We need a cryopump with its own helium cold head for the people who build sputter and implant tools. They want clean high vacuum on an 8-inch chamber port. It bolts to their gate valve on an ANSI 6 inch flange (279.4 mm across, eight holes on 241.3 mm) and takes a KF25 roughing line, a KF16 gauge and an 8 mm nitrogen purge line. The compressor exists: dry helium at 22 bar out and 7 bar back through half-inch self-sealing hoses, plus 200 V three-phase at 60 Hz. No oil may get into that helium.

Tool space is tight. Keep it under 650 mm tall and 30 kg, with nothing more than 280 mm from the inlet axis, hoses aside. It should pump 3,500 L/s of water, 1,000 of argon and 1,800 of hydrogen, hold 800 standard litres of argon between regenerations, and reach 5 × 10⁻⁸ mbar. It gets baked at 60 °C. If the power fails and it warms up, the gas must let itself out below 20 kPa gauge. Helium parts need a factor of two on yield at the highest pressure your safety device allows. Moving parts should last 10,000 hours, and a fitter must be able to renew them without opening the vacuum. It sells in Europe, so RoHS applies.

We'll build about 400 a year, and I want it under €5,000 to make, compressor excluded. We're a vacuum machine shop. Dedicated moulds and press dies won't pay at that volume, and only two of our people are qualified for leak-tight welding.

**Design reasoning**

## What the port and the gases ask

A 196 mm opening has an area of 302 cm². At room temperature each cm² admits 14.7 L/s of water and 9.85 L/s of argon, so the ceilings are 4,430 and 2,970 L/s. Water needs 79% capture and argon 34%. Water freezes on surfaces at 65 to 80 K and argon at about 15 K. Hydrogen needs cold charcoal. That means two cold stages.

Room-temperature radiation through the opening is at most 418 W/m² × 0.0302 m² = 12.6 W. The first stage must take it.

## Fitting a cold head into 650 by 280 mm

| Choice | Taken | Alternative and why it loses |
|---|---|---|
| Cold head | On the inlet axis | Through the side: it is 484 mm long from second station to cap, so the drive would end about 460 mm out; the limit is 280 |
| Motor | Lying across the axis | Upright: housing top at 554 + motor 90 + case end 14 = 658 mm, before any gears |
| Displacer drive | Crank and Scotch yoke | Gas-driven: it meets a stop twice a cycle, 86 million blows in 10,000 h at 72 a minute |
| Front baffle | 107 mm louver with an open ring round it | Full-width chevron: passes about a quarter, some 740 L/s of argon |
| Second-stage shot | Bismuth | Lead is limited by RoHS; rare-earth shot works against the €5,000 aim |

The pump stands 574 mm tall. The return coupling reaches furthest, about 243 mm from the axis.

## Cylinders that are also the vacuum wall

The displacers run in closed cylinders, with helium inside and vacuum outside. Four M6 screws, reached through holes in the neck flange, free the drive. It lifts out with its displacers while six other screws keep the vacuum shut.

The bores are 60 and 26 mm and the stroke is 20 mm. With 15 bar of pressure swing at 1.2 cycles a second, the ideal gross cooling is 1.5 MPa × 45.9 cm³ × 1.2 = 83 W on the first stage and 1.5 × 10.6 × 1.2 = 19 W on the second. After losses I estimate 20 W at 77 K and 5 W at 20 K, still to be tested.

The steel cylinder walls are 1 mm. The first conducts about 4.4 W from the warm end (192 mm² × 2,740 W/m over 119 mm). A 2 mm wall would double that.

Each copper station has 24 mm of bare bore. Radial ports in the displacer send the gas along it through a narrow gap, and the hone runs out there. The displacers are phenolic laminate, which conducts little heat. They hold bronze gauze in the first stage and 154 g of bismuth shot in the second.

## Moving the displacers without oil

The crank throw is 10 mm. A worst rod load of 320 N takes 3.2 Nm; with valve and bush friction I estimate 4.3 Nm of the motor's 5. The throw alone sets the stroke. The first displacer stops 1 mm above its floor, and at the top its lid stops 1 mm short of the retainer screws.

The rods run in PEEK bushes, and filled PTFE sleeves seal the rod and first displacer. A ball bearing on the crank pin is the roller that runs in the yoke's slot.

The crank pin also turns a hardened rotor against a lapped PEEK plate. Supply and exhaust open 180° apart, each for about 156°, with 24° shut between them. Gas on the 21 mm stem and the spring close the faces with 346 mm² × 1.5 MPa + 155 N = 675 N.

A 26 bar safety valve is open to the cylinders at every crank angle, because cold gas can be trapped there.

## Surfaces that catch gas

The shield is 1.5 mm copper, 186 mm inside, and 3.5 mm clear of the shell. If all 12.6 W entered at its mouth, its wall would warm by about 7 K (240 mm long, 884 mm², 500 W/m·K). It is black inside to soak up stray radiation.

Five 45° louver rings hide the array along the axis. The 40 mm ring round them lets argon and hydrogen through.

The array is a top panel, a cup and five cones. About 50 g of charcoal lies on the sides facing away from the inlet. The top panel is 66 mm behind the louver, which leaves room for argon frost.

## Letting gas out when it warms

A burst disc would need replacing after each event, so a spring-loaded poppet does it. Its spring gives 5.5 N on a 23 mm seal circle: 13 kPa to open and about 17 kPa at full lift.

## Pieces, materials and how 400 a year are made

| Pieces | Material | Process and what it asks |
|---|---|---|
| Shell | 304 | Laser cut, rolled, seam welded; one thickness |
| Vessel flanges, end plate, ports, blanks, gauge boss, relief body, cap, poppet and spring seat, helium nipples, trunnion | 304 | Turned; thin weld lips where thick meets thin |
| Neck, purge and supply tubes; relief elbow | 304 | Sawn from stock tube; the elbow is bent |
| Relief and valve springs | Stainless wire | Coiled |
| Cylinders, stations, warm flange | 304, OFHC copper | Turned or sawn, furnace brazed, bores honed; 0.1 mm sockets |
| Shield, array cup, cones and top panel, louver rings | OFHC copper, nickel-plated | Spun; open tapers, round corners |
| Shield lugs | OFHC copper, nickel-plated | Milled to the curve of the shield |
| Louver cross; seal retainer, pipe stay | Copper; 304 | Laser cut flat |
| Housing, rod cap, motor case, valve cover, displacer lid | 6061-T6 | Turned, milled, bored |
| Crank, pin, yoke, rods | 42CrMo4 | Turned or milled; yoke slot and rods hardened and ground |
| Valve rotor | 440C | Turned, hardened, lapped |
| Valve plate, bushes, thrust washer | PEEK | Turned |
| Displacers; seal sleeves | Phenolic laminate; filled PTFE | Turned |

Nothing needs a mould or press die. Brazing the whole cold finger in the furnace keeps it off the two welders. They still have 13 leak-tight welds a pump, 5,200 a year; whether two people can manage that must be worked out from timed welds. The aluminium pieces hold roughly 1.4 litres of metal; in steel they would add 7 kg and pass the 30 kg limit.

Motor, bearings, O-rings, the second displacer's spring-energised seal, clamps, helium couplings, sockets, safety valve, temperature diode and screws are bought.

## Order of assembly

1. Weld the vessel and leak test it.
2. Braze and hone the cold finger, fit the diode, bolt the finger to the neck and lead the wires out while the vessel is empty.
3. Fill the displacers, fit their seals and pin them together.
4. Build the housing, crank, valve and motor case; pin the displacers to the rod.
5. Lower the drive in and screw it down from under the neck flange.
6. Fit shield, array and louver through the inlet, with indium under the screwed joints.
7. Fit relief valve and blanks, charge with helium and run a cooldown.

## Check against the brief

| Target | Verdict |
|---|---|
| Valve, roughing, gauge, purge, hose and power connections | Met: 279.4 mm flange, eight holes on 241.3 mm; KF25; KF16; 8 mm tube; half-inch couplings; 200 V three-phase. The motor order must still name 60 Hz |
| Under 650 mm tall | Met, 574 |
| Within 280 mm of the axis | Met, 243 |
| Under 30 kg | Met, about 26 |
| Water 3,500, argon 1,000, hydrogen 1,800 L/s | To be tested; estimates 4,270, 1,160 and 2,200 |
| 800 standard litres of argon | To be tested; I estimate 48 mm of frost on the panel at 1,000 litres |
| 5 × 10⁻⁸ mbar | To be tested; welded, polished vessel |
| Bake at 60 °C | Not shown; the pump is designed for 70, but motor, couplings, sockets and epoxy need their makers' ratings |
| Vents below 20 kPa | To be tested; the poppet opens at 13 and is fully lifted at about 17 by calculation, but the pressure drop at full flow comes on top and must be worked out before release |
| Factor of two on yield | Not met. The 26 bar safety valve may need a tenth more to open fully, so 28.6 bar counts, 29.6 against vacuum: first cylinder 89 MPa, factor 2.3 before bake heat and wall tolerance; tie bolts 247 MPa before preload. Class 70 bolts yield at 450 MPa, a factor of only 1.8, so the tie bolts are class A4-80, which yields at 600 MPa: factor 2.4. Heat, tolerance and preload must still be added. The first station's copper is soft after brazing: at a handbook yield of 33 MPa its hub, at 20 MPa, has only 1.7 and must be thicker. The rest is to be proof tested |
| No oil in the helium | To be confirmed; the sliding parts run dry, and the bearings and motor are ordered free of oil and grease, but their makers have yet to confirm it |
| 10,000 hours | To be tested; bearing life without grease and the wear of seals and valve plate have to be calculated first |
| Service with vacuum shut | Met for the drive and displacers only if the tool leaves about 340 mm of free height above the pump, 915 mm in all; the buyer has yet to confirm it |
| RoHS | Met on the shot; the bought parts still need their suppliers' declarations |
| €5,000 | Not costed; bismuth, stock tube, spun copper and bought drive parts serve it, but quotes must show it |

Two trade-offs remain. Bismuth stores less heat than lead near 20 K, so the second stage may fall short of 5 W; only a cooldown will show, and a shortfall means changing the second regenerator. The open ring that gives the argon speed also lets an estimated 7% of the water reach the array's bare faces; if that spoils the argon or hydrogen figures, the louver must widen.

design.py (build123d, millimetres) builds the pieces and their assembly, and ends with product, the parts list, where each made piece names the folder of its shop programs. Its other words: bodies: what moves as one, the first standing still; joins: how the copies of a body hold; joints: a tree, each at 0 in the pose drawn; after: joints that move first; holds_by: the pair that keeps a setting, or hand, or load; stops: copies that meet at the end of a range; loops: pins that close a linkage; springs: their two ends; order: each copy with the way it comes from, and how far; show: about six seconds of the product at work; along: threaded on before the wire is fixed; yearly: how many are made in a year; spec: the ratings, loads, sizes and flows of such a product; harnesses: wires and cables with their ends, holds and runs, cut to length. Part 1 of 3:

FILE: design.py
"""Two-stage cryopump, 8-inch class, standing on its inlet flange."""
from math import copysign, cos, radians, sin, tan

from build123d import *


# Fits and standard sizes
EDGE, LEAD_IN = 0.5, 1
WELD_GAP, BRAZE_GAP, SLIP, PRESS, RING_FIT, KNURL = 0.2, 0.1, 0.06, 0.03, 0.01, 0.08  # on the diameter
TUBE_GAP = 0.8  # sockets take unmachined tube and rolled sheet
PITCH = {3: 0.5, 4: 0.7, 5: 0.8, 6: 1, 10: 1, 14: 1.5, 16: 1, 20: 1.5, 34: 1.5}
CLEAR = {3: 3.4, 4: 4.5, 5: 5.5, 6: 6.6}
CAP_HEAD = {3: (5.5, 2.5), 4: (7, 3), 5: (8.5, 4), 6: (10, 5)}  # ISO 4762: head, key
LOCK = {3: (3.2, 5.5, 0.45), 4: (4.3, 7, 0.5), 5: (5.3, 9, 0.6), 6: (6.4, 10, 0.7)}  # ribbed washers: bore, outside, thickness
DISC_WASHER, FOIL = (4.3, 9, 1), 0.2  # DIN 6796 follows the indium as it creeps; it is drawn flat
CORD, GLAND_H, GLAND_W = 2, 1.5, 2.7  # O-ring cord and its groove
LIGHT_GLAND_H = 1.75  # where a spring must move or seat the piece
RAMP_A, RAMP_R, ROD_RAMP, FIRST_RAMP = 20, 0.3, 1, 1.5  # ISO 3601-2 lead-ins of the seal sleeves: angle, edge radius, lengths

# Vessel
INLET_D, INLET_T, INLET_PCD, INLET_HOLE, INLET_HOLES = 279.4, 16, 241.3, 22, 8  # ANSI 6 inch
INLET_RING, INLET_CORD, INLET_GLAND_H, INLET_GLAND_W = 203, 4, 3, 5.5
SHELL_D, WALL, SHELL_Z, SHELL_L = 200, 2, 8, 303
PLATE_T, PLATE_SPIGOT, PLATE_R = 12, 3, 4
WELD_LIP, WELD_GROOVE = 1.5, 3  # thick pieces meet thin walls with a lip
PLATE_Z = SHELL_Z + SHELL_L - PLATE_SPIGOT
NECK_D, NECK_Z, NECK_L = 100, PLATE_Z + 3, 103
COLLAR_D, COLLAR_T, COLLAR_SOCKET, COLLAR_BORE = 126, 11, 4, 90
COLLAR_Z = NECK_Z + NECK_L - COLLAR_SOCKET
COLLAR_PCD, COLLAR_SINK_D, COLLAR_SINK, COLLAR_CORD, COLLAR_GLAND_D, COLLAR_GLAND_H = 113.5, 9.5, 5, 3, 98, 2.3

# Ports on the end plate
PORT_R, ROUGH_R = 77, 82  # an open KF25 clamp needs 32 from its axis to the neck
ROUGH_A, SENSOR_A, GAUGE_A, PURGE_A, RELIEF_A = -90, -22.5, 22.5, 72, 180
KF25, KF16 = (40, 26.2, 28, 24), (30, 17.2, 20, 16)  # ISO 2861: rim, recess, tube, bore
KF_RIM, KF_RECESS, KF_TAPER, KF_WEB, KF_CORD, KF_H, BLANK_T = 3, 2.5, 15, 3.9, 5, 33, 5
CLAMP_H, CLAMP_WALL, CLAMP_BOLT, ROUGH_CLAMP_A, GAUGE_CLAMP_A = 16, 5.5, 10.5, -122, 120
STUB_STEP = 1  # each port stands on a shoulder
SENSOR_D, SENSOR_T, SENSOR_TUBE, SENSOR_BORE, SENSOR_PCD = 45, 7, 22, 15, 35
SENSOR_PORT_H, SENSOR_H, SENSOR_SPIGOT_D, SENSOR_SPIGOT = 24, 32, 19, 3
SOCKET_D, SOCKET_H, SOCKET_M, SOCKET_TAIL, SOCKET_PCD = 25, 19, 16, 8, 9
PURGE_D, PURGE_WALL, PURGE_Z, PURGE_L = 8, 2, 138, 200
ELBOW_D, ELBOW_WALL, ELBOW_R, ELBOW_RISE, ELBOW_REACH = 16, 1.5, 28, 82, 44
BOSS_H, BOSS_D, BOSS_L, BOSS_SADDLE, BOSS_BORE, BOSS_M, BOSS_THREAD = 36, 15, 13, 4, 5, 10, 9.5

# Relief valve, measured outward from its back face
RELIEF_D, RELIEF_BACK, RELIEF_NOSE, RELIEF_L, RELIEF_M = 40, 8, 22, 27, 34
RELIEF_SOCKET, RELIEF_FLOOR, RELIEF_BORE, RELIEF_RING = 4, 5.5, 24, 27
VENT_PCD, VENT_D, VENTS = 14.5, 4, 6
POPPET_D, POPPET_T, STEM_D, STEM_L, LIFT = 34, 4, 4, 19.5, 1.8  # the lift opens more than the vents, and less than the cord
POPPET_RING, POPPET_LIP, RELIEF_FACE = 21, 22.6, RELIEF_L - LIGHT_GLAND_H
SEAT_D, SEAT_T, SEAT_SLEEVE = 11, 1, 6.6
RELIEF_SPRING = dict(wire=0.7, outer=9, active_coils=4, free_length=17, fitted_length=11)  # opens at 13 kPa
SEAT_U = RELIEF_NOSE - RELIEF_SPRING["fitted_length"] - SEAT_T
STEM_CLIP = (3.2, 7, 0.6)  # DIN 6799: groove, outside, thickness

# Cold finger
WARM_D, WARM_T, WARM_Z, REGISTER_D, SPIGOT = 134, 17, COLLAR_Z + COLLAR_T, 76, 4
HEAD_A, HEAD_SINK_D, HEAD_SINK = 50, 10.5, 7
BORE_1, BORE_2, TUBE_WALL = 60, 26, 1
TUBE_TOP_D, TUBE_BEAD_D, TUBE_BEAD = 64, 67, 4
STATION_1_Z, STATION_1_D, STATION_1_T, STATION_1_HUB, STATION_1_FLOOR = 250, 88, 10, 70, 12
STATION_2_Z, STATION_2_D, STATION_2_T, STATION_2_HUB = 90, 50, 8, 33
SWEPT_H, HONE_RELIEF, TUBE_SOCKET = 24, 0.2, 8  # bare copper below each tube: the gas sweeps it, and the hone runs out in it
STATION_1_H, STATION_2_H = STATION_1_FLOOR + SWEPT_H + TUBE_SOCKET, STATION_2_T + SWEPT_H + TUBE_SOCKET
STATION_1_PCD, STATION_2_PCD = 79, 42
FLOOR_1_Z, FLOOR_2_Z = STATION_1_Z + STATION_1_FLOOR, STATION_2_Z + STATION_2_T
TUBE_1_Z, TUBE_2_Z = FLOOR_1_Z + SWEPT_H, FLOOR_2_Z + SWEPT_H
TUBE_1_L, TUBE_2_L = WARM_Z + WARM_T + SPIGOT - TUBE_1_Z, STATION_1_Z + STATION_1_T - TUBE_2_Z
DIODE_D, DIODE_T, DIODE_A = 8, 4, -45
WIRE_A, WIRE_R, WIRE_W, WIRE_H = -30, 20, 4, 2  # a groove takes the sensor leads past the shield and cools them

# Cold surfaces
SHIELD_R, SHIELD_T, SHIELD_H, SHIELD_CORNER, SHIELD_HOLE = 93, 1.5, 240, 6, 56
SHIELD_Z = STATION_1_Z - FOIL - SHIELD_T
PURGE_HOLE = 13
LUG_L, LUG_W, LUG_H = 10.5, 12, 10
CROSS_Z, CROSS_T, CROSS_W, CROSS_PAD, LOUVER_PCD = 10, 3, 5, 10, 175
FIN_T, FIN_CORNER = 0.6, 2
LOUVER_R, LOUVER_PITCH, LOUVER_LIP = 8, 9, 2.5  # the blades cover the array; gas also passes between them and the shield
CONE_R, CONE_HOLE, CONE_COLLAR, CONE_TAPER, CONE_SLOPE, CONE_RIM, CONE_PITCH, CONES = 30, 54, 28, 2, 50, 53, 19, 6
PANEL_R, PANEL_SLOPE, ARRAY_HOLE = 34, 25, 6
ARRAY_Z = STATION_2_Z - FOIL
PANEL_Z = ARRAY_Z - FIN_T - FOIL
CHARCOAL_T, CHARCOAL_MARGIN = 2, 3

# Drive housing; x is measured from the rod, heights from its underside
HOUSING_Z, HOUSING_X, HOUSING_Y, HOUSING_H, AXIS_H = WARM_Z + WARM_T, 47, 52, 116, 58
AXIS_Z = HOUSING_Z + AXIS_H
ROOM_D, ROOM_X, SHOULDER_D, BEARING_X = 76, 8, 44, 10.5
NOSE_D, NOSE_X, GALLERY_D, GALLERY_X = 48, 18.5, 52, 29  # the steps let bearing and O-ring pass untouched
SAFETY_BAR, SAFETY_H, SAFETY_Y, SAFETY_BORE = 26, 20, 24, 4
RECESS, PASSAGE_D, PASSAGE_X, CHANNEL_W, CHANNEL_X, CHANNEL_H = 4.5, 6, 32.5, 8, 23, 4
ROD_D, ROD_M, ROD_STUB, ROD_HOLE = 10, 6, 9, 11
ROD_SEAL_D, ROD_SEAL_H, ROD_SEAL_BORE = 16, GLAND_W, 9.9
BUSH_D, BUSH_L, BUSH_H, BUSH_BORE = 14, 11, RECESS + ROD_SEAL_H, 10.08  # pressing closes the bore by 0.06
RETAINER_D, RETAINER_T, RETAINER_PCD = 33, 2, 24
CAP_D, CAP_H, CAP_M, CAP_THREAD, CAP_PILOT, CAP_TAIL, CAP_ROOF = 28, 20, 20, 11, 18, 18, 3
CAP_PIN_D, CAP_PIN_PCD = 3, 20  # for a pin spanner
PLUG_M, PLUG_L, PLUG_SUNK = 10, 8, 4

# Motor case
MOUNT_W, MOUNT_D, MOUNT_T, MOUNT_EDGE = 103, 138, 14, 1.5
MOUNT_SPIGOT, MOUNT_CUP, MOUNT_WEB, MOUNT_HOLE, RETURN_PCD, RETURN_D = 8, 84, 8, 22, 62, 7
BARREL_D, BARREL_BORE, BARREL_L = 102, 94, 77
END_D, END_T, TIE_PCD, TIE_L = 123, 12, 111, 120
END_CUP_D, END_CUP, END_FLOOR = 92, 20, 14  # takes the back of the motor
BARREL_X = -HOUSING_X - MOUNT_T - BARREL_L
END_X, END_H = BARREL_X - END_T, END_T + MOUNT_SPIGOT
BACK_X = END_X - END_CUP
MOTOR_D, MOTOR_L, MOTOR_BOSS_D, MOTOR_BOSS, MOTOR_PCD = 80, 90, 52, 4, 40
STACK_D, STACK_L, STACK_BACK, MOTOR_SINK_D, MOTOR_SINK = 92, 57, 16, 10, 6  # the stator stack fills the barrel
MOTOR_X = -HOUSING_X - MOUNT_WEB
SHAFT_D, SHAFT_END, SHAFT_FLAT, SHAFT_SHOULDER_D = 12, 14, 5, 15
GAS_M, GAS_THREAD, GAS_BORE, GAS_RING = 14, 12, 8, 15  # studs at the fittings are as long as ISO 9974 asks
RETURN_AT = (-12, -2)
POWER_AT, EARTH_AT = (26, -10), (-6, -30)
POWER_SINK_D, POWER_SINK, EARTH_TAP, EARTH_LUG = 26, 5, 9, 0.8
NIPPLE_D, NIPPLE_L, NIPPLE_AF, NIPPLE_FLAT = 24, 28, 21, 12
NIPPLE_SPIGOT_D, NIPPLE_SPIGOT = 16, 3

# Crank and Scotch yoke, drawn at the cold end of the stroke
THROW = 10  # 320 N take 3.2 Nm; with 0.9 for the valve and 0.2 for the bushes, 4.3 of the motor's 5
CRANK_D, CRANK_L, CRANK_X, CRANK_VENT = 42, 29, -38, 3
SHAFT_KEY, SHAFT_KEY_L, KEYSEAT, KEYWAY = 4, 12, 2.5, 1.8  # DIN 6885
ROLLER, PIN_CLIP = (8, 19, 6), (6, 12, 0.7)  # bearing 698; DIN 6799
PIN_D, PIN_SEAT, PIN_COLLAR_D, PIN_TIP_D, PIN_TIP_X = ROLLER[0], 12, 11, 7.8, 14
YOKE_L, YOKE_H, YOKE_T, YOKE_TAP, SLOT_L, SLOT_W = 58, 47, 12, 10.5, 46, 19.05
YOKE_Z = AXIS_Z - THROW
GUIDE_L, GUIDE_FLAT, GUIDE_SLOT = 39.5, 4, 1.5  # the flat vents the rod cap; the slot takes a screwdriver
ROD_AF, ROD_FLAT = 8, 6  # for a spanner
THRUST_D, THRUST_T = 44, 2.7

# Rotary valve
VALVE_BEARING = (35, 47, 7)  # 6807
VALVE_BORE = VALVE_BEARING[1] - RING_FIT / 2  # K6
ROTOR_D, ROTOR_X, FACE_X, DRIVE_DEPTH = 38, 9, 21, 6
DRIVE_FLOAT = 0.6  # each way along the radius, between crank pin and rotor
VALVE_R, VALVE_PORT, GROOVE_W, GROOVE_H, OPEN_FROM, OPEN_TO = 7, 4.5, 4, 4, 10, 95  # crank degrees past the cold end
LAND_D, LAND_H, STATOR_RIM_D, STATOR_RIM, STATOR_LIFT, STATOR_PLAY = 22, 1, 39, 4.5, 1, 0.15  # heights count from the face
STATOR_D, STATOR_L, STATOR_GLAND, STATOR_STEM_D, STATOR_H, STEM_GLAND = 22, 11, 7, 21, 24, 19.3
OUTLET_D, OUTLET_H, STEM_BORE_H, SPRING_SPIGOT_D, SPRING_SPIGOT = 4.4, 14, 17.5, 12, 2
NOSE_GLAND, NOSE_RECESS_D, KEY_R, KEY_D, KEY_L, KEY_SEAT = 3, 40, 16, 3, 10, 6
KEY_H, STATOR_GLAND_D = STATOR_RIM + STATOR_LIFT, STATOR_D - STATOR_PLAY + 2 * LIGHT_GLAND_H
COVER_D, COVER_T, COVER_ROOM, COVER_PCD, COVER_SINK_D, COVER_SINK = 87, 21, 14, 72, 10, 6
BLEED_Y, BLEED_M, BLEED_TAP, SUPPLY_SEAT, SUPPLY_BORE, SUPPLY_Y = -8, 6, 9, 41, 6, 67.5
SUPPLY_X = HOUSING_X + COVER_T / 2
VALVE_SPRING = dict(wire=2.3, outer=17, active_coils=3, free_length=22,
                    fitted_length=HOUSING_X + COVER_ROOM - FACE_X - STATOR_H)  # 155 N, against 55 N of O-ring drag

# Supply pipe, which runs behind the motor
PIPE_D, PIPE_WALL, PIPE_SOCKET, PIPE_PLAY, STAY_T, STAY_EYE, STAY_ARM = 10, 1, 8, 1, 6, 17, 16
PIPE_X = END_X - STAY_T - PIPE_SOCKET
PIPE_L = SUPPLY_X - PIPE_SOCKET - PIPE_PLAY - PIPE_X

# Displacers
FIRST_GAP, SECOND_GAP, SEAL_H, SEAL_PLAY, LIP_PLAY = 1, 2, 6, 0.2, 0.4
FIRST_Z, FIRST_D, FIRST_L, FIRST_BORE, FIRST_FLOOR, FIRST_SEAT = FLOOR_1_Z + FIRST_GAP, 59.6, 147, 46.5, 26, 56.8
PLENUM_D, PLENUM_H, GAS_PCD, GAS_HOLE, SEAL_BORE = 40, 7, 32, 5, 57
FIRST_PORTS, SECOND_PORTS, PORT_GROOVE = (4, 22), (3.2, 18), 1  # radial gas ports: diameter, height
LID_D, LID_T, LID_SPIGOT, LID_BOSS_D, LID_BOSS, LID_PIN, DOWEL_D, DOWEL_L = 59, 6, 20, 20, 23, 13, 4, 55
LID_Z = FIRST_Z + FIRST_L
ROD_L = YOKE_Z - YOKE_H / 2 - LID_Z + LID_BOSS
SECOND_Z, SECOND_D, SECOND_L, SECOND_BORE, SECOND_FLOOR, SECOND_SEAT = FLOOR_2_Z + SECOND_GAP, 25.7, 137, 18, 21, 22
SECOND_PORT, SECOND_PLENUM_D, SECOND_PLENUM = 8, 12, 6
LINK_Z, LINK_D, LINK_L, LINK_COLLAR_D, LINK_COLLAR, LINK_PORT = SECOND_Z + SECOND_L, 16, 41, 25, 6, 14
LINK_SOCKET, LINK_PIN, LINK_DOWEL, LINK_DOWEL_L, LINK_PLAY = 16, 8, 5, 50, 0.3
LINK_SPIGOT, SECOND_PIN, SECOND_DOWEL, SECOND_DOWEL_L = 16, 11.5, 3, 24
PIN_GRIP = 0.05  # plain pins close their holes, so no gas goes round the regenerators

UP, DOWN = Vector(0, 0, 1), Vector(0, 0, -1)
X, Y = Vector(1, 0, 0), Vector(0, 1, 0)
ON_BASE = (Align.CENTER, Align.CENTER, Align.MIN)


def polar(r, angle, z=0):
    return Vector(r * cos(radians(angle)), r * sin(radians(angle)), z)


def circle(pcd, count, start=0, z=0):
    return [polar(pcd / 2, start + 360 * k / count, z) for k in range(count)]


def on_shaft(x, y=0, z=AXIS_Z):
    """A frame whose z runs along the motor shaft and whose y points up."""
    return Plane((x, y, z), x_dir=Y, z_dir=X).location


# Hole patterns
INLET_BOLTS = circle(INLET_PCD, INLET_HOLES, 180 / INLET_HOLES)
COLLAR_BOLTS = circle(COLLAR_PCD, 6, 30)
HEAD_BOLTS = [polar(COLLAR_PCD / 2, a) for a in (HEAD_A, 180 - HEAD_A, 180 + HEAD_A, -HEAD_A)]
SENSOR_BOLTS, SOCKET_PINS = circle(SENSOR_PCD, 4, 22.5), circle(SOCKET_PCD, 4, 45)
SHIELD_BOLTS, ARRAY_BOLTS, LOUVER_BOLTS = circle(STATION_1_PCD, 6), circle(STATION_2_PCD, 4), circle(LOUVER_PCD, 4)
DIODE_AT = polar(STATION_2_PCD / 2, DIODE_A)
ROUGH_AT, PURGE_PASS = polar(ROUGH_R, ROUGH_A), polar(PORT_R, -PURGE_A)
TIE_BOLTS, COVER_BOLTS, MOTOR_BOLTS = circle(TIE_PCD, 4, 45), circle(COVER_PCD, 4, 45), circle(MOTOR_PCD, 4, 45)
RETURN_HOLES, GAS_HOLES, VENT_HOLES = circle(RETURN_PCD, 4), circle(GAS_PCD, 4, 45), circle(VENT_PCD, VENTS)
RETAINER_BOLTS, CAP_PINS = circle(RETAINER_PCD, 3, 60), circle(CAP_PIN_PCD, 2, 0, CAP_H)
END_PORTS = [(RETURN_AT, GAS_M), (POWER_AT, SOCKET_M)]
SAFETY_AT = Vector(0, HOUSING_Y, SAFETY_H)
STAY_BOLTS = [p for p in TIE_BOLTS if p.X > 0]
TIE_TAPS = [Vector(-HOUSING_X, p.X, AXIS_H + p.Y) for p in TIE_BOLTS]
COVER_TAPS = [Vector(HOUSING_X, p.X, AXIS_H + p.Y) for p in COVER_BOLTS]
COLLAR_TAP, HEAD_TAP, TIE_TAP, COVER_TAP, RETAINER_TAP, SUPPLY_TAP, CAP_TAP = 11, 12, 19, 11, 7.5, 14.5, 12  # thread depths
PORT_HOLES = [(ROUGH_AT, KF25[2] - STUB_STEP + WELD_GAP), *[(polar(PORT_R, a), d + WELD_GAP) for a, d in (
    (SENSOR_A, SENSOR_TUBE - STUB_STEP), (GAUGE_A, KF16[2] - STUB_STEP), (RELIEF_A, ELBOW_D), (PURGE_A, PURGE_D))]]
WELD_GROOVES = [(p, d + 2 * WELD_LIP) for p, d in PORT_HOLES[1:]]  # inner diameters
# The middle of the groove behind the rim's weld lip, which goes round the roughing port
RIM_TRACK = Circle(SHELL_D / 2 - 2 * WALL - WELD_GROOVE / 2) - Pos(ROUGH_AT) * Circle(PORT_HOLES[0][1] / 2 + WELD_LIP + WELD_GROOVE / 2)


# Features
def disc(d, z0, z1, mode=Mode.ADD):
    with Locations((0, 0, (z0 + z1) / 2)):
        Cylinder(d / 2, abs(z1 - z0), mode=mode)


def bore(d, z0, z1):
    disc(d, z0, z1, Mode.SUBTRACT)


def holes(places, d, depth, along=UP, mode=Mode.SUBTRACT):
    with Locations(*[Plane(p, z_dir=along) for p in places]):
        Cylinder(d / 2, depth, align=ON_BASE, mode=mode)


def through(places, d):
    with Locations(*places):
        Hole(d / 2)


def tapped(places, m, depth, along=UP):
    """Blind threads, drilled two pitches deeper."""
    holes(places, m, depth, along)
    holes(places, m - PITCH[m], depth + 2 * PITCH[m], along)


def stud(m, root, tip):
    """A male thread with a relief at its shoulder and a chamfer at its tip."""
    step = PITCH[m] if tip > root else -PITCH[m]
    disc(m - 1.5 * PITCH[m], root, tip)
    disc(m, root + 2 * step, tip - 0.75 * step)
    with Locations(Plane((0, 0, tip - 0.75 * step), z_dir=UP * step)):
        Cone(m / 2, m / 2 - 0.75 * PITCH[m], 0.75 * PITCH[m], align=ON_BASE)


def groove(inner, outer, z0, z1):
    add(make_ring(inner, outer, z1 - z0).moved(Pos(0, 0, z0)), mode=Mode.SUBTRACT)


def hexagon(flats, z0, z1, plane=Plane.XY, mode=Mode.ADD):
    outline = Wire.make_polygon(circle(flats / cos(radians(30)), 6, 0, z0))
    add(plane * Solid.extrude(Face(outline), UP * (z1 - z0)), mode=mode)


def rims(p, *places):
    """The round edges about z at these (diameter, height)."""
    return [e for e in p.edges().filter_by(GeomType.CIRCLE) for d, z in places
            if abs(2 * e.radius - d) < 0.001 and (e.arc_center - UP * z).length < 0.001]


def mouths(p, d, *heights):
    """The edges of all holes of this diameter at these heights."""
    return [e for e in p.edges().filter_by(GeomType.CIRCLE) for z in heights
            if abs(2 * e.radius - d) < 0.001 and abs(e.arc_center.Z - z) < 0.001]


def make_ring(inner, outer, height):
    with BuildPart() as p:
        disc(outer, 0, height)
        bore(inner, 0, height)
    return p.part


def make_sleeve(sliding, backed, height, ramp):
    """A seal sleeve; at its top a lead-in with rounded edges eases the O-ring onto the backed diameter."""
    a, b = sliding / 2, backed / 2
    tip = b + copysign(ramp * tan(radians(RAMP_A)), a - b)
    with BuildPart() as p:
        with BuildSketch(Plane.XZ) as s:
            Polygon((a, 0), (b, 0), (b, height - ramp), (tip, height), (a, height), align=None)
            fillet(s.vertices().sort_by_distance((b, height - ramp / 2))[:2], RAMP_R)
        revolve(axis=Axis.Z)
    return p.part


def make_flat_ring(inner, outer, thickness, bolts, m):
    with BuildPart() as p:
        disc(outer, 0, thickness)
        bore(inner, 0, thickness)
        through(bolts, CLEAR[m])
    return p.part


def make_spun(inside, corner=FIN_CORNER, thickness=FIN_T):
    """Sheet laid on the outside of a mandrel's outline."""
    with BuildPart() as p:
        with BuildSketch(Plane.XZ):
            with BuildLine():
                FilletPolyline(inside, radius=corner)
                offset(amount=thickness, side=Side.RIGHT)
            make_face()
        revolve(axis=Axis.Z)
    return p.part


# Vessel
def make_inlet_flange():
    with BuildPart() as p:
        disc(INLET_D, 0, INLET_T)
        bore(SHELL_D - 2 * WALL, 0, INLET_T)
        bore(SHELL_D - 2 * WALL + 2 * WELD_LIP, 0, SHELL_Z - WALL)
        bore(SHELL_D + TUBE_GAP, SHELL_Z, INLET_T)
        groove(INLET_RING, INLET_RING + 2 * INLET_GLAND_W, 0, INLET_GLAND_H)
        chamfer(rims(p, (INLET_D, 0), (INLET_D, INLET_T)), LEAD_IN)
        through(INLET_BOLTS, INLET_HOLE)
        chamfer(mouths(p, INLET_HOLE, 0, INLET_T), EDGE)
    return p.part


def make_shell():
    return make_ring(SHELL_D - 2 * WALL, SHELL_D, SHELL_L)


def make_end_plate():
    with BuildPart() as p:
        disc(SHELL_D - 2 * WALL - TUBE_GAP, 0, PLATE_SPIGOT)
        disc(SHELL_D, PLATE_SPIGOT, PLATE_T)
        fillet(rims(p, (SHELL_D, PLATE_T)), PLATE_R)
        bore(NECK_D - 2 * WALL, 0, PLATE_T)
        bore(NECK_D + TUBE_GAP, NECK_Z - PLATE_Z, PLATE_T)
        for place, d in PORT_HOLES:
            through([place], d)
        for place, d in WELD_GROOVES:
            with Locations(place):
                groove(d, d + 2 * WELD_GROOVE, 0, WALL)
        with BuildSketch():
            offset(RIM_TRACK, WELD_GROOVE / 2, mode=Mode.ADD)
            offset(RIM_TRACK, -WELD_GROOVE / 2, mode=Mode.SUBTRACT)
        extrude(amount=WALL, mode=Mode.SUBTRACT)
    return p.part


def make_neck():
    return make_ring(NECK_D - 2 * WALL, NECK_D, NECK_L)


def make_neck_flange():
    with BuildPart() as p:
        disc(COLLAR_D, 0, COLLAR_T)
        bore(COLLAR_BORE, 0, COLLAR_T)
        bore(NECK_D + TUBE_GAP, 0, COLLAR_SOCKET)
        bore(COLLAR_GLAND_D, COLLAR_T - COLLAR_GLAND_H, COLLAR_T)
        chamfer(rims(p, (COLLAR_D, 0), (COLLAR_D, COLLAR_T)), EDGE)
        through(COLLAR_BOLTS, CLEAR[5])
        holes(COLLAR_BOLTS, COLLAR_SINK_D, COLLAR_SINK)
        through(HEAD_BOLTS, HEAD_SINK_D)  # the housing screws pass, so the drive comes off with the vacuum shut
    return p.part


def kf_flange(size, face):
    """A KF rim whose face looks up."""
    rim, recess, tube, _ = size
    disc(rim, face - KF_RIM, face)
    with Locations(Plane((0, 0, face - KF_RIM), z_dir=DOWN)):
        Cone(rim / 2, tube / 2, (rim - tube) / 2 * tan(radians(KF_TAPER)), align=ON_BASE)
    bore(recess, face - KF_RECESS, face)


def make_kf_port(size):
    *_, tube, way = size
    with BuildPart() as p:
        disc(tube - STUB_STEP, 0, PLATE_T)
        disc(tube, PLATE_T, KF_H)
        kf_flange(size, KF_H)
        bore(way, 0, KF_H)
    return p.part


def make_kf_blank(size):
    with BuildPart() as p:
        disc(size[2], -BLANK_T, 0)
        kf_flange(size, 0)
    return p.part


def make_sensor_port():
    with BuildPart() as p:
        disc(SENSOR_TUBE - STUB_STEP, 0, PLATE_T)
        disc(SENSOR_TUBE, PLATE_T, SENSOR_PORT_H)
        disc(SENSOR_D, SENSOR_PORT_H - SENSOR_T, SENSOR_PORT_H)
        bore(SENSOR_BORE, 0, SENSOR_PORT_H)
        bore(SENSOR_SPIGOT_D, SENSOR_PORT_H - SENSOR_SPIGOT - EDGE, SENSOR_PORT_H)
        bore(SENSOR_SPIGOT_D + 2 * GLAND_W, SENSOR_PORT_H - GLAND_H, SENSOR_PORT_H)
        chamfer(rims(p, (SENSOR_D, SENSOR_PORT_H - SENSOR_T)), EDGE)
        through(SENSOR_BOLTS, 4)
    return p.part


def make_sensor_flange():
    with BuildPart() as p:
        disc(SENSOR_SPIGOT_D - WELD_GAP, -SENSOR_SPIGOT, 0)
        disc(SENSOR_D, 0, SENSOR_T)
        disc(SENSOR_TUBE, SENSOR_T, SENSOR_H)
        bore(SENSOR_BORE, -SENSOR_SPIGOT, SENSOR_H)
        bore(SOCKET_M, SENSOR_H - SOCKET_TAIL - 2 * PITCH[SOCKET_M], SENSOR_H)
        chamfer(rims(p, (SENSOR_D, SENSOR_T)), LEAD_IN)
        through(SENSOR_BOLTS, CLEAR[4])
    return p.part


def make_purge_tube():
    return make_ring(PURGE_D - 2 * PURGE_WALL, PURGE_D, PURGE_L)


def make_elbow():
    with BuildPart() as p:
        with BuildLine(Plane.XZ):
            FilletPolyline((0, 0), (0, ELBOW_RISE), (-ELBOW_REACH, ELBOW_RISE), radius=ELBOW_R)
        with BuildSketch():
            Circle(ELBOW_D / 2)
            Circle(ELBOW_D / 2 - ELBOW_WALL, mode=Mode.SUBTRACT)
        sweep()
        holes([UP * BOSS_H], BOSS_BORE, ELBOW_D, -X)
    return p.part


def make_gauge_boss():
    with BuildPart() as p:
        disc(BOSS_D, -BOSS_SADDLE, BOSS_L)
        bore(BOSS_BORE, -BOSS_SADDLE, BOSS_L)
        tapped([UP * BOSS_L], BOSS_M, BOSS_THREAD, DOWN)
        chamfer(rims(p, (BOSS_D, BOSS_L)), EDGE)
        holes([(-BOSS_D, 0, -ELBOW_D / 2)], ELBOW_D, 2 * BOSS_D, X)
    return p.part


# Relief valve
def make_relief_body():
    with BuildPart() as p:
        disc(RELIEF_D, 0, RELIEF_BACK)
        stud(RELIEF_M, RELIEF_BACK, RELIEF_NOSE - GLAND_H)
        disc(RELIEF_RING, RELIEF_BACK, RELIEF_NOSE - WELD_GAP)
        bore(ELBOW_D + WELD_GAP, 0, RELIEF_SOCKET)
        bore(ELBOW_D - 2 * ELBOW_WALL, 0, RELIEF_FLOOR)
        bore(RELIEF_BORE, RELIEF_FLOOR, RELIEF_NOSE)
        chamfer(rims(p, (RELIEF_D, 0), (RELIEF_D, RELIEF_BACK)), LEAD_IN)
    return p.part


def make_relief_cap():
    """Its seal is stretched under a dovetail lip. The knurl of its grip is drawn plain"""
    with BuildPart() as p:
        disc(RELIEF_D, RELIEF_BACK, RELIEF_FACE)
        with Locations(UP * RELIEF_FACE):
            Cone(POPPET_RING / 2, POPPET_LIP / 2, LIGHT_GLAND_H, align=ON_BASE)
        bore(RELIEF_M, RELIEF_BACK, RELIEF_NOSE)
        bore(RELIEF_M + EDGE, RELIEF_NOSE - 2 * PITCH[RELIEF_M], RELIEF_NOSE)
        bore(STEM_D, RELIEF_NOSE, RELIEF_L)
        chamfer(rims(p, (RELIEF_D, RELIEF_BACK), (RELIEF_D, RELIEF_FACE)), LEAD_IN)
        through(VENT_HOLES, VENT_D)
    return p.part


def make_poppet():
    clip = SEAT_U - RELIEF_L
    with BuildPart() as p:
        disc(POPPET_D, 0, POPPET_T)
        disc(STEM_D - BRAZE_GAP, -STEM_L, 0)
        groove(STEM_CLIP[0], STEM_D, clip - STEM_CLIP[2], clip + 0.05)
        chamfer(rims(p, (POPPET_D, POPPET_T)), LEAD_IN)
    return p.part


def make_spring_seat():
    """Its sleeve meets the cap at full lift."""
    height = RELIEF_NOSE - SEAT_U - LIFT
    with BuildPart() as p:
        disc(SEAT_D, 0, SEAT_T)
        disc(SEAT_SLEEVE, SEAT_T, height)
        bore(STEM_D, 0, height)
    return p.part


# Cold finger
def make_warm_flange():
    with BuildPart() as p:
        disc(COLLAR_BORE - WELD_GAP, -SPIGOT, 0)
        disc(WARM_D, 0, WARM_T)
        disc(REGISTER_D - SLIP, WARM_T, WARM_T + SPIGOT)
        bore(TUBE_TOP_D + BRAZE_GAP, -SPIGOT, WARM_T + SPIGOT)
        chamfer(rims(p, (WARM_D, 0), (WARM_D, WARM_T), (COLLAR_BORE - WELD_GAP, -SPIGOT),
                     (REGISTER_D - SLIP, WARM_T + SPIGOT), (TUBE_TOP_D + BRAZE_GAP, -SPIGOT)), EDGE)
        tapped(COLLAR_BOLTS, 5, COLLAR_TAP)
        through(HEAD_BOLTS, CLEAR[6])
        holes(HEAD_BOLTS, HEAD_SINK_D, HEAD_SINK)
    return p.part


def make_first_cylinder():
    shoulder = TUBE_1_L - WARM_T - 2 * SPIGOT
    with BuildPart() as p:
        disc(BORE_1 + 2 * TUBE_WALL, 0, shoulder)
        disc(TUBE_BEAD_D, shoulder - TUBE_BEAD, shoulder)
        disc(TUBE_TOP_D, shoulder, TUBE_1_L)
        bore(BORE_1, 0, TUBE_1_L)
        chamfer(rims(p, (BORE_1, TUBE_1_L)), LEAD_IN)
    return p.part


def make_second_cylinder():
    return make_ring(BORE_2, BORE_2 + 2 * TUBE_WALL, TUBE_2_L)


def make_first_station():
    with BuildPart() as p:
        disc(STATION_1_D, 0, STATION_1_T)
        disc(STATION_1_HUB, STATION_1_T, STATION_1_H)
        bore(BORE_2 + 2 * TUBE_WALL + BRAZE_GAP, 0, STATION_1_T)
        bore(BORE_2 + WELD_GAP, 0, STATION_1_FLOOR)
        bore(BORE_1 + HONE_RELIEF, STATION_1_FLOOR, STATION_1_H)
        bore(BORE_1 + 2 * TUBE_WALL + BRAZE_GAP, STATION_1_H - TUBE_SOCKET, STATION_1_H)
        chamfer(rims(p, (BORE_2 + WELD_GAP, STATION_1_FLOOR), (STATION_1_HUB, STATION_1_H)), LEAD_IN)
        through(SHIELD_BOLTS, 4)
        with BuildSketch():
            SlotCenterPoint(polar(STATION_1_D / 2, WIRE_A), polar(WIRE_R, WIRE_A), WIRE_W)
        extrude(amount=WIRE_H, mode=Mode.SUBTRACT)
    return p.part


def make_second_station():
    with BuildPart() as p:
        disc(STATION_2_D, 0, STATION_2_T)
        disc(STATION_2_HUB, STATION_2_T, STATION_2_H)
        bore(BORE_2 + HONE_RELIEF, STATION_2_T, STATION_2_H)
        bore(BORE_2 + 2 * TUBE_WALL + BRAZE_GAP, STATION_2_H - TUBE_SOCKET, STATION_2_H)
        chamfer(rims(p, (STATION_2_D, 0), (STATION_2_HUB, STATION_2_H)), EDGE)
        through(ARRAY_BOLTS, 4)
        through([DIODE_AT], 3)
    return p.part


# Cold surfaces
SHIELD_LINE = [(SHIELD_HOLE / 2, 0), (SHIELD_R, 0), (SHIELD_R, SHIELD_H)]
PANEL_LINE = [(ARRAY_HOLE / 2, 0), (PANEL_R, 0), (CONE_RIM, (CONE_RIM - PANEL_R) * tan(radians(PANEL_SLOPE)))]


def cone_line(hole):
    """A tapered collar, which nests in the one below, and a skirt."""
    knee = CONE_R + CONE_COLLAR * tan(radians(CONE_TAPER))
    return [(hole / 2, 0), (CONE_R, 0), (knee, CONE_COLLAR),
            (CONE_RIM, CONE_COLLAR + (CONE_RIM - knee) * tan(radians(CONE_SLOPE)))]


def louver_line(k):
    """A foot and a 45-degree blade; each blade ends over the foot of the next."""
    r = LOUVER_R + k * LOUVER_PITCH
    return [(r - LOUVER_LIP, 0), (r, 0), (r + LOUVER_PITCH, LOUVER_PITCH)]


def make_shield():
    with BuildPart() as p:
        add(make_spun(SHIELD_LINE, SHIELD_CORNER, SHIELD_T))
        through(SHIELD_BOLTS, CLEAR[4])
        through([PURGE_PASS], PURGE_HOLE)
    return p.part


def make_shield_lug():
    with BuildPart() as p:
        with BuildSketch():
            with Locations((SHIELD_R - LUG_L / 2 - LOUVER_PCD / 2, 0)):
                Rectangle(LUG_L, LUG_W)
            with Locations((-LOUVER_PCD / 2, 0)):
                Circle(SHIELD_R - BRAZE_GAP / 2, mode=Mode.INTERSECT)
        extrude(amount=LUG_H)
        bore(4, 0, LUG_H)
    return p.part


def make_louver_cross():
    """Four arms carry the blades and cool them; each ends in a pad on a lug of the shield."""
    with BuildPart() as p:
        with BuildSketch() as s:
            Rectangle(LOUVER_PCD, CROSS_W)
            Rectangle(CROSS_W, LOUVER_PCD)
            with Locations(*LOUVER_BOLTS):
                Circle(CROSS_PAD / 2)
            fillet([v for v in s.vertices() if Vector(v).length < LOUVER_PCD / 2], CROSS_W)
        extrude(amount=CROSS_T)
        through(LOUVER_BOLTS, CLEAR[4])
    return p.part


def make_louver_ring(k):
    return make_spun(louver_line(k))


def make_array_cone():
    return make_spun(cone_line(CONE_HOLE))


def make_array_plate(line):
    """The cup and the top panel, which are screwed to the second station."""
    with BuildPart() as p:
        add(make_spun(line))
        through(ARRAY_BOLTS, CLEAR[4])
    return p.part


def make_charcoal():
    knee, rim = map(Vector, cone_line(CONE_HOLE)[2:])
    with BuildPart() as p:
        with BuildSketch(Plane.XZ):
            with Locations(Location(rim, CONE_SLOPE)):
                Rectangle((rim - knee).length - CHARCOAL_MARGIN, CHARCOAL_T, align=(Align.MAX, Align.MIN))
        revolve(axis=Axis.Z)
    return p.part


# Drive
def make_housing():
    with BuildPart() as p:
        with BuildSketch():
            Circle(WARM_D / 2)
            Rectangle(2 * HOUSING_X, 2 * HOUSING_Y, mode=Mode.INTERSECT)
        extrude(amount=HOUSING_H)
        # Along the rod: register, seal, bush and cap; a ledge keeps each bush out of the crank room
        bore(REGISTER_D, 0, RECESS)
        bore(REGISTER_D + 2 * GLAND_W, 0, GLAND_H)
        bore(ROD_SEAL_D, RECESS, RECESS + ROD_SEAL_H)
        bore(BUSH_D, BUSH_H, BUSH_H + BUSH_L)
        bore(ROD_HOLE, BUSH_H, HOUSING_H)
        bore(CAP_PILOT, HOUSING_H - CAP_TAIL - EDGE, HOUSING_H)
        tapped([UP * HOUSING_H], CAP_M, CAP_TAP, DOWN)
        bore(CAP_M + 2 * GLAND_W, HOUSING_H - GLAND_H, HOUSING_H)
        # Along the shaft: crank room, bearing seat, seal bore and gas gallery
        holes([(ROOM_X, 0, AXIS_H)], ROOM_D, ROOM_X + HOUSING_X, -X)
        for d, x in ((SHOULDER_D, ROOM_X), (VALVE_BORE, BEARING_X), (NOSE_D, NOSE_X), (GALLERY_D, GALLERY_X)):
            holes([(x, 0, AXIS_H)], d, HOUSING_X - x, X)
        holes([(HOUSING_X, 0, AXIS_H)], GALLERY_D + 2 * GLAND_W, GLAND_H, -X)
        for d, end, size in ((ROOM_D, 0, LEAD_IN), (NOSE_D, -1, LEAD_IN), (GALLERY_D, -1, EDGE)):
            mouths = p.edges().filter_by(GeomType.CIRCLE).filter_by(lambda e: abs(2 * e.radius - d) < 0.001)
            chamfer(mouths.sort_by(Axis.X)[end], size)
        # Helium passage from the valve to the cylinder
        holes([X * PASSAGE_X], PASSAGE_D, AXIS_H)
        with BuildSketch(Plane.XY.offset(RECESS)):
            SlotCenterPoint(((PASSAGE_X + CHANNEL_X) / 2, 0), (PASSAGE_X, 0), CHANNEL_W)
        extrude(amount=CHANNEL_H, mode=Mode.SUBTRACT)
        # The safety valve is open to the cylinder, where cold gas is trapped, at every crank angle
        holes([Y * SAFETY_Y], SAFETY_BORE, SAFETY_H)
        holes([SAFETY_AT], SAFETY_BORE, HOUSING_Y - SAFETY_Y + SAFETY_BORE / 2 + EDGE, -Y)
        tapped([SAFETY_AT], PLUG_M, BOSS_THREAD, -Y)
        # Plug and screws
        holes([UP * AXIS_H], PLUG_M, HOUSING_Y, -Y)
        tapped(HEAD_BOLTS, 6, HEAD_TAP)
        tapped([at + UP * RECESS for at in RETAINER_BOLTS], 3, RETAINER_TAP)
        tapped(TIE_TAPS, 6, TIE_TAP, X)
        tapped(COVER_TAPS, 5, COVER_TAP, -X)
    return p.part


def make_rod_cap():
    with BuildPart() as p:
        disc(CAP_D, 0, CAP_H)
        stud(CAP_M, 0, -CAP_THREAD)
        disc(CAP_PILOT - SLIP / 2, -CAP_TAIL, LEAD_IN - CAP_THREAD)
        bore(ROD_HOLE, -CAP_TAIL, CAP_H - CAP_ROOF)
        bore(BUSH_D, -CAP_TAIL, BUSH_L - CAP_TAIL)
        chamfer(rims(p, (CAP_D, CAP_H)), LEAD_IN)
        chamfer(rims(p, (CAP_PILOT - SLIP / 2, -CAP_TAIL)), EDGE)
        holes(CAP_PINS, CAP_PIN_D, CAP_PIN_D, DOWN)
    return p.part


def make_rod_bush():
    with BuildPart() as p:
        disc(BUSH_D + 2 * PRESS, 0, BUSH_L)
        bore(BUSH_BORE, 0, BUSH_L)
        chamfer(rims(p, (BUSH_D + 2 * PRESS, BUSH_L), (BUSH_BORE, 0)), EDGE)
    return p.part


def make_rod_seal():
    """A PTFE sleeve that an O-ring presses on the rod."""
    return make_sleeve(ROD_SEAL_BORE, ROD_SEAL_D - 2 * GLAND_H, ROD_SEAL_H - SEAL_PLAY, ROD_RAMP)


def make_seal_retainer():
    return make_flat_ring(ROD_HOLE, RETAINER_D, RETAINER_T, RETAINER_BOLTS, 3)


def sealed_spigot(p, d, root, tip):
    """A spigot with an O-ring groove round its middle."""
    middle = (root + tip) / 2
    disc(d - SLIP, root, tip)
    groove(d - 2 * GLAND_H, d, middle - GLAND_W / 2, middle + GLAND_W / 2)
    chamfer(rims(p, (d - SLIP, tip)), EDGE)


def make_motor_plate():
    with BuildPart() as p:
        with BuildSketch():
            Circle(MOUNT_D / 2)
            Rectangle(MOUNT_W, MOUNT_W, mode=Mode.INTERSECT)
        extrude(amount=-MOUNT_T)
        chamfer(p.edges().group_by(Axis.Z)[-1], MOUNT_EDGE)
        sealed_spigot(p, ROOM_D, 0, MOUNT_SPIGOT)
        sealed_spigot(p, BARREL_BORE, -MOUNT_T, -MOUNT_T - MOUNT_SPIGOT)
        bore(MOUNT_CUP, -MOUNT_T - MOUNT_SPIGOT, -MOUNT_WEB)
        bore(MOUNT_HOLE, -MOUNT_WEB, MOUNT_SPIGOT)
        through(TIE_BOLTS, CLEAR[6])
        through(MOTOR_BOLTS, CLEAR[5])
        holes([at + UP * MOUNT_SPIGOT for at in MOTOR_BOLTS], MOTOR_SINK_D, MOTOR_SINK, DOWN)
        through(RETURN_HOLES, RETURN_D)
    return p.part


def make_motor_barrel():
    with BuildPart() as p:
        disc(BARREL_D, 0, BARREL_L)
        bore(BARREL_BORE, 0, BARREL_L)
        chamfer(rims(p, (BARREL_BORE, 0), (BARREL_BORE, BARREL_L)), LEAD_IN)
    return p.part


def make_motor_end():
    floor = END_FLOOR - END_CUP
    with BuildPart() as p:
        disc(END_D, 0, END_T)
        disc(END_CUP_D, -END_CUP, 0)
        sealed_spigot(p, BARREL_BORE, END_T, END_H)
        bore(MOUNT_CUP, floor, END_H)
        chamfer(rims(p, (END_D, 0), (END_D, END_T), (END_CUP_D, -END_CUP)), LEAD_IN)
        through(TIE_BOLTS, CLEAR[6])
        for place, m in END_PORTS:
            through([place], m)
        holes([(*RETURN_AT, -END_CUP)], GAS_M + 2 * GLAND_W, GLAND_H)
        holes([(*POWER_AT, floor)], POWER_SINK_D, POWER_SINK, DOWN)
        tapped([(*EARTH_AT, floor)], 4, EARTH_TAP, DOWN)
    return p.part


def make_nipple(welded):
    with BuildPart() as p:
        disc(NIPPLE_D, 0, NIPPLE_L)
        if welded:
            disc(NIPPLE_SPIGOT_D, -NIPPLE_SPIGOT, 0)
            bore(PIPE_D + WELD_GAP, -NIPPLE_SPIGOT, PIPE_SOCKET)
        else:
            stud(GAS_M, 0, -END_FLOOR)
        stud(GAS_M, NIPPLE_L, NIPPLE_L + GAS_THREAD)
        bore(GAS_BORE, -END_FLOOR, NIPPLE_L + GAS_THREAD)
        chamfer(rims(p, (NIPPLE_D, 0), (NIPPLE_D, NIPPLE_L)), EDGE)
        with Locations(*circle(NIPPLE_AF + NIPPLE_D, 2, 0, NIPPLE_L / 2)):
            Box(NIPPLE_D, NIPPLE_D, NIPPLE_FLAT, mode=Mode.SUBTRACT)
    return p.part


def make_supply_pipe():
    return make_ring(PIPE_D - 2 * PIPE_WALL, PIPE_D, PIPE_L)


def make_pipe_stay():
    """Welded to the supply nipple, it takes the hose and the spanner off the pipe."""
    with BuildPart() as p:
        with BuildSketch():
            for bolt in STAY_BOLTS:
                SlotCenterPoint((bolt + X * SUPPLY_Y) / 2, bolt, STAY_ARM)
            with Locations(X * SUPPLY_Y):
                Circle(STAY_EYE)
        extrude(amount=STAY_T)
        through(STAY_BOLTS, CLEAR[6])
        through([X * SUPPLY_Y], NIPPLE_SPIGOT_D + 2 * WELD_GAP)
    return p.part


def make_crank():
    """Keyed to the shaft and set against its shoulder; the vent also lets the pin be driven out."""
    with BuildPart() as p:
        disc(CRANK_D, 0, CRANK_L)
        bore(SHAFT_D, 0, SHAFT_END + EDGE)
        chamfer(rims(p, (CRANK_D, 0), (CRANK_D, CRANK_L)), EDGE)
        with BuildSketch():
            SlotCenterPoint((SHAFT_D / 2, 0), (SHAFT_D / 2 + KEYWAY, 0), SHAFT_KEY)
        extrude(amount=SHAFT_END + EDGE, mode=Mode.SUBTRACT)
        holes([(0, -THROW, CRANK_L)], PIN_D, PIN_SEAT + EDGE, DOWN)
        through([-Y * THROW], CRANK_VENT)
        holes([UP * SHAFT_END / 2], 6, CRANK_D, Y)
    return p.part


def make_crank_pin():
    """z is 0 in the middle of the roller."""
    web, half = CRANK_X + CRANK_L, ROLLER[2] / 2
    with BuildPart() as p:
        disc(PIN_D + PRESS, web - PIN_SEAT, web)
        disc(PIN_COLLAR_D, web, -half)
        disc(PIN_D + RING_FIT / 2, -half, half)
        disc(PIN_TIP_D, half, PIN_TIP_X)
        groove(PIN_CLIP[0], PIN_COLLAR_D, half, half + PIN_CLIP[2] + 0.05)
        chamfer(rims(p, (PIN_D + PRESS, web - PIN_SEAT), (PIN_TIP_D, PIN_TIP_X)), EDGE)
    return p.part


def make_thrust_washer():
    """Rides on the crank pin's collar and keeps the yoke from swivelling."""
    return make_ring(PIN_COLLAR_D + WELD_GAP, THRUST_D, THRUST_T)


def make_yoke():
    with BuildPart() as p:
        with BuildSketch():
            SlotOverall(YOKE_L, YOKE_H)
            SlotOverall(SLOT_L, SLOT_W, mode=Mode.SUBTRACT)
        extrude(amount=YOKE_T / 2, both=True)
        chamfer(p.faces().sort_by(Axis.Z)[0].inner_wires()[0].edges(), LEAD_IN)
        for side in (Y, -Y):
            tapped([side * YOKE_H / 2], ROD_M, YOKE_TAP, -side)
    return p.part


def make_drive_rod():
    with BuildPart() as p:
        disc(ROD_D - SLIP, 0, ROD_L)
        stud(ROD_M, ROD_L, ROD_L + ROD_STUB)
        chamfer(rims(p, (ROD_D - SLIP, 0), (ROD_D - SLIP, ROD_L)), EDGE)
        holes([(-ROD_D, 0, LID_BOSS - LID_PIN)], DOWEL_D + BRAZE_GAP, 2 * ROD_D, X)
        with Locations(*circle(ROD_AF + ROD_D, 2, 90)):
            Box(ROD_D, ROD_D, ROD_FLAT, align=ON_BASE, mode=Mode.SUBTRACT)
    return p.part


def make_guide_rod():
    with BuildPart() as p:
        disc(ROD_D - SLIP, 0, GUIDE_L)
        stud(ROD_M, 0, -ROD_STUB)
        chamfer(rims(p, (ROD_D - SLIP, GUIDE_L)), EDGE)
        split(bisect_by=Plane.YZ.offset(GUIDE_FLAT), keep=Keep.BOTTOM)
        with Locations(UP * GUIDE_L):
            Box(2 * ROD_D, GUIDE_SLOT, 2 * GUIDE_SLOT, mode=Mode.SUBTRACT)
    return p.part


def valve_arc(turn):
    """The ends of the arc that passes the stator's port: turn is 0 for supply, 180 for exhaust."""
    return [polar(VALVE_R, -90 - turn - a) for a in (OPEN_FROM, OPEN_TO)]


def make_valve_rotor():
    height, (hub, _, width) = FACE_X - ROTOR_X, VALVE_BEARING
    with BuildPart() as p:
        disc(hub + RING_FIT, 0, height)
        disc(ROTOR_D, BEARING_X + width - ROTOR_X, height)
        chamfer(rims(p, (hub + RING_FIT, 0)), EDGE)
        with BuildSketch():
            SlotCenterPoint((0, -THROW), (0, DRIVE_FLOAT - THROW), PIN_D)
        extrude(amount=DRIVE_DEPTH, mode=Mode.SUBTRACT)
        chamfer(p.faces().sort_by(Axis.Z)[0].inner_wires()[0].edges(), LEAD_IN)
        for turn, depth in ((0, GROOVE_H), (180, height)):
            with BuildSketch(Plane.XY.offset(height)):
                with BuildLine(mode=Mode.PRIVATE):
                    arc = RadiusArc(*valve_arc(turn), VALVE_R)
                SlotArc(arc, GROOVE_W)
            extrude(amount=-depth, mode=Mode.SUBTRACT)
        with BuildSketch(Plane.XY.offset(height)):
            SlotCenterPoint(valve_arc(0)[0] / 2, valve_arc(0)[0], GROOVE_W)
        extrude(amount=-GROOVE_H, mode=Mode.SUBTRACT)
    return p.part


def make_valve_stator():
    """Supply comes down the middle. Gas and spring close with 675 to 725 N; the film parts the faces with 300 N at most
    and tips them with 0.9 Nm, so the contact acts within 2.5 of the axis and the whole land bears."""
    with BuildPart() as p:
        disc(LAND_D, 0, LAND_H)
        disc(STATOR_RIM_D, LAND_H, STATOR_RIM)
        disc(STATOR_D - STATOR_PLAY, STATOR_RIM, STATOR_L)
        with Locations(UP * STATOR_L):
            Cone((STATOR_D - STATOR_PLAY) / 2, (STATOR_STEM_D - STATOR_PLAY) / 2, LEAD_IN, align=ON_BASE)
        disc(STATOR_STEM_D - STATOR_PLAY, STATOR_L, STATOR_H)
        disc(SPRING_SPIGOT_D, STATOR_H, STATOR_H + SPRING_SPIGOT)
        groove(STATOR_STEM_D - 2 * LIGHT_GLAND_H, STATOR_STEM_D, STEM_GLAND, STEM_GLAND + GLAND_W)
        through([Vector()], VALVE_PORT)
        holes([-Y * VALVE_R], VALVE_PORT, OUTLET_H + VALVE_PORT / 2 + EDGE)
        holes([(0, -VALVE_R, OUTLET_H)], OUTLET_D, STATOR_D, -Y)
        through([Y * KEY_R], KEY_D + WELD_GAP)
    return p.part

def make_valve_cover():
    """Its nose carries the stator. Each bore widens toward its mouth, so no O-ring is squeezed across a port."""
    supply, face = Vector(SUPPLY_SEAT, 0, COVER_T / 2), FACE_X - HOUSING_X
    with BuildPart() as p:
        disc(COVER_D, 0, COVER_T)
        disc(GALLERY_D - SLIP, -SPIGOT, 0)
        disc(NOSE_D - SLIP, face + LAND_H, 0)
        groove(NOSE_D - 2 * GLAND_H, NOSE_D, face + NOSE_GLAND, face + NOSE_GLAND + GLAND_W)
        bore(NOSE_RECESS_D, face, face + KEY_H)
        bore(STATOR_D, face, face + STEM_BORE_H)
        with Locations(UP * (face + STEM_BORE_H)):
            Cone(STATOR_D / 2, STATOR_STEM_D / 2, LEAD_IN, align=ON_BASE, mode=Mode.SUBTRACT)
        bore(STATOR_STEM_D, face, COVER_ROOM)
        bore(STATOR_GLAND_D, face + STATOR_GLAND, face + STATOR_GLAND + GLAND_W)
        chamfer(rims(p, (COVER_D, COVER_T)), LEAD_IN)
        chamfer(rims(p, (NOSE_D - SLIP, face + LAND_H)), EDGE)
        holes([UP * (face + OUTLET_H)], PASSAGE_D, NOSE_D, -Y)
        holes([(0, KEY_R, face + KEY_H)], KEY_D, KEY_SEAT + 1)
        through(COVER_BOLTS, CLEAR[5])
        holes([at + UP * COVER_T for at in COVER_BOLTS], COVER_SINK_D, COVER_SINK, DOWN)
        chamfer(mouths(p, COVER_SINK_D, COVER_T), EDGE)
        tapped([(BLEED_Y, 0, COVER_T)], BLEED_M, BLEED_TAP, DOWN)
        split(bisect_by=Plane.YZ.offset(SUPPLY_SEAT), keep=Keep.BOTTOM)
        tapped([supply], GAS_M, SUPPLY_TAP, -X)
        holes([supply], SUPPLY_BORE, SUPPLY_SEAT, -X)
    return p.part


# Displacers
def gas_ports(outside, d, z):
    """Four holes and a groove lead all the gas through the narrow gap along the heat station."""
    groove(outside - 2 * PORT_GROOVE, outside + 1, z - d / 2 - EDGE, z + d / 2 + EDGE)
    for way in (X, Y):
        holes([UP * z - way * outside], d, 2 * outside, way)


def make_first_displacer():
    with BuildPart() as p:
        disc(FIRST_D, 0, FIRST_L - SEAL_H)
        disc(FIRST_SEAT, 0, FIRST_L)
        groove(SEAL_BORE - 2 * GLAND_H, FIRST_D, FIRST_L - (SEAL_H + GLAND_W) / 2, FIRST_L - (SEAL_H - GLAND_W) / 2)
        bore(FIRST_BORE, FIRST_FLOOR, FIRST_L)
        bore(PLENUM_D, FIRST_FLOOR - PLENUM_H, FIRST_FLOOR)
        bore(LINK_D, 0, LINK_SOCKET)
        chamfer(rims(p, (FIRST_D, 0)), LEAD_IN)
        gas_ports(FIRST_D, *FIRST_PORTS)
        holes([(-FIRST_D, 0, LINK_PIN)], LINK_DOWEL, 2 * FIRST_D, X)
        holes([(-FIRST_D, 0, FIRST_L - LID_PIN)], DOWEL_D - PIN_GRIP, 2 * FIRST_D, X)
    return p.part
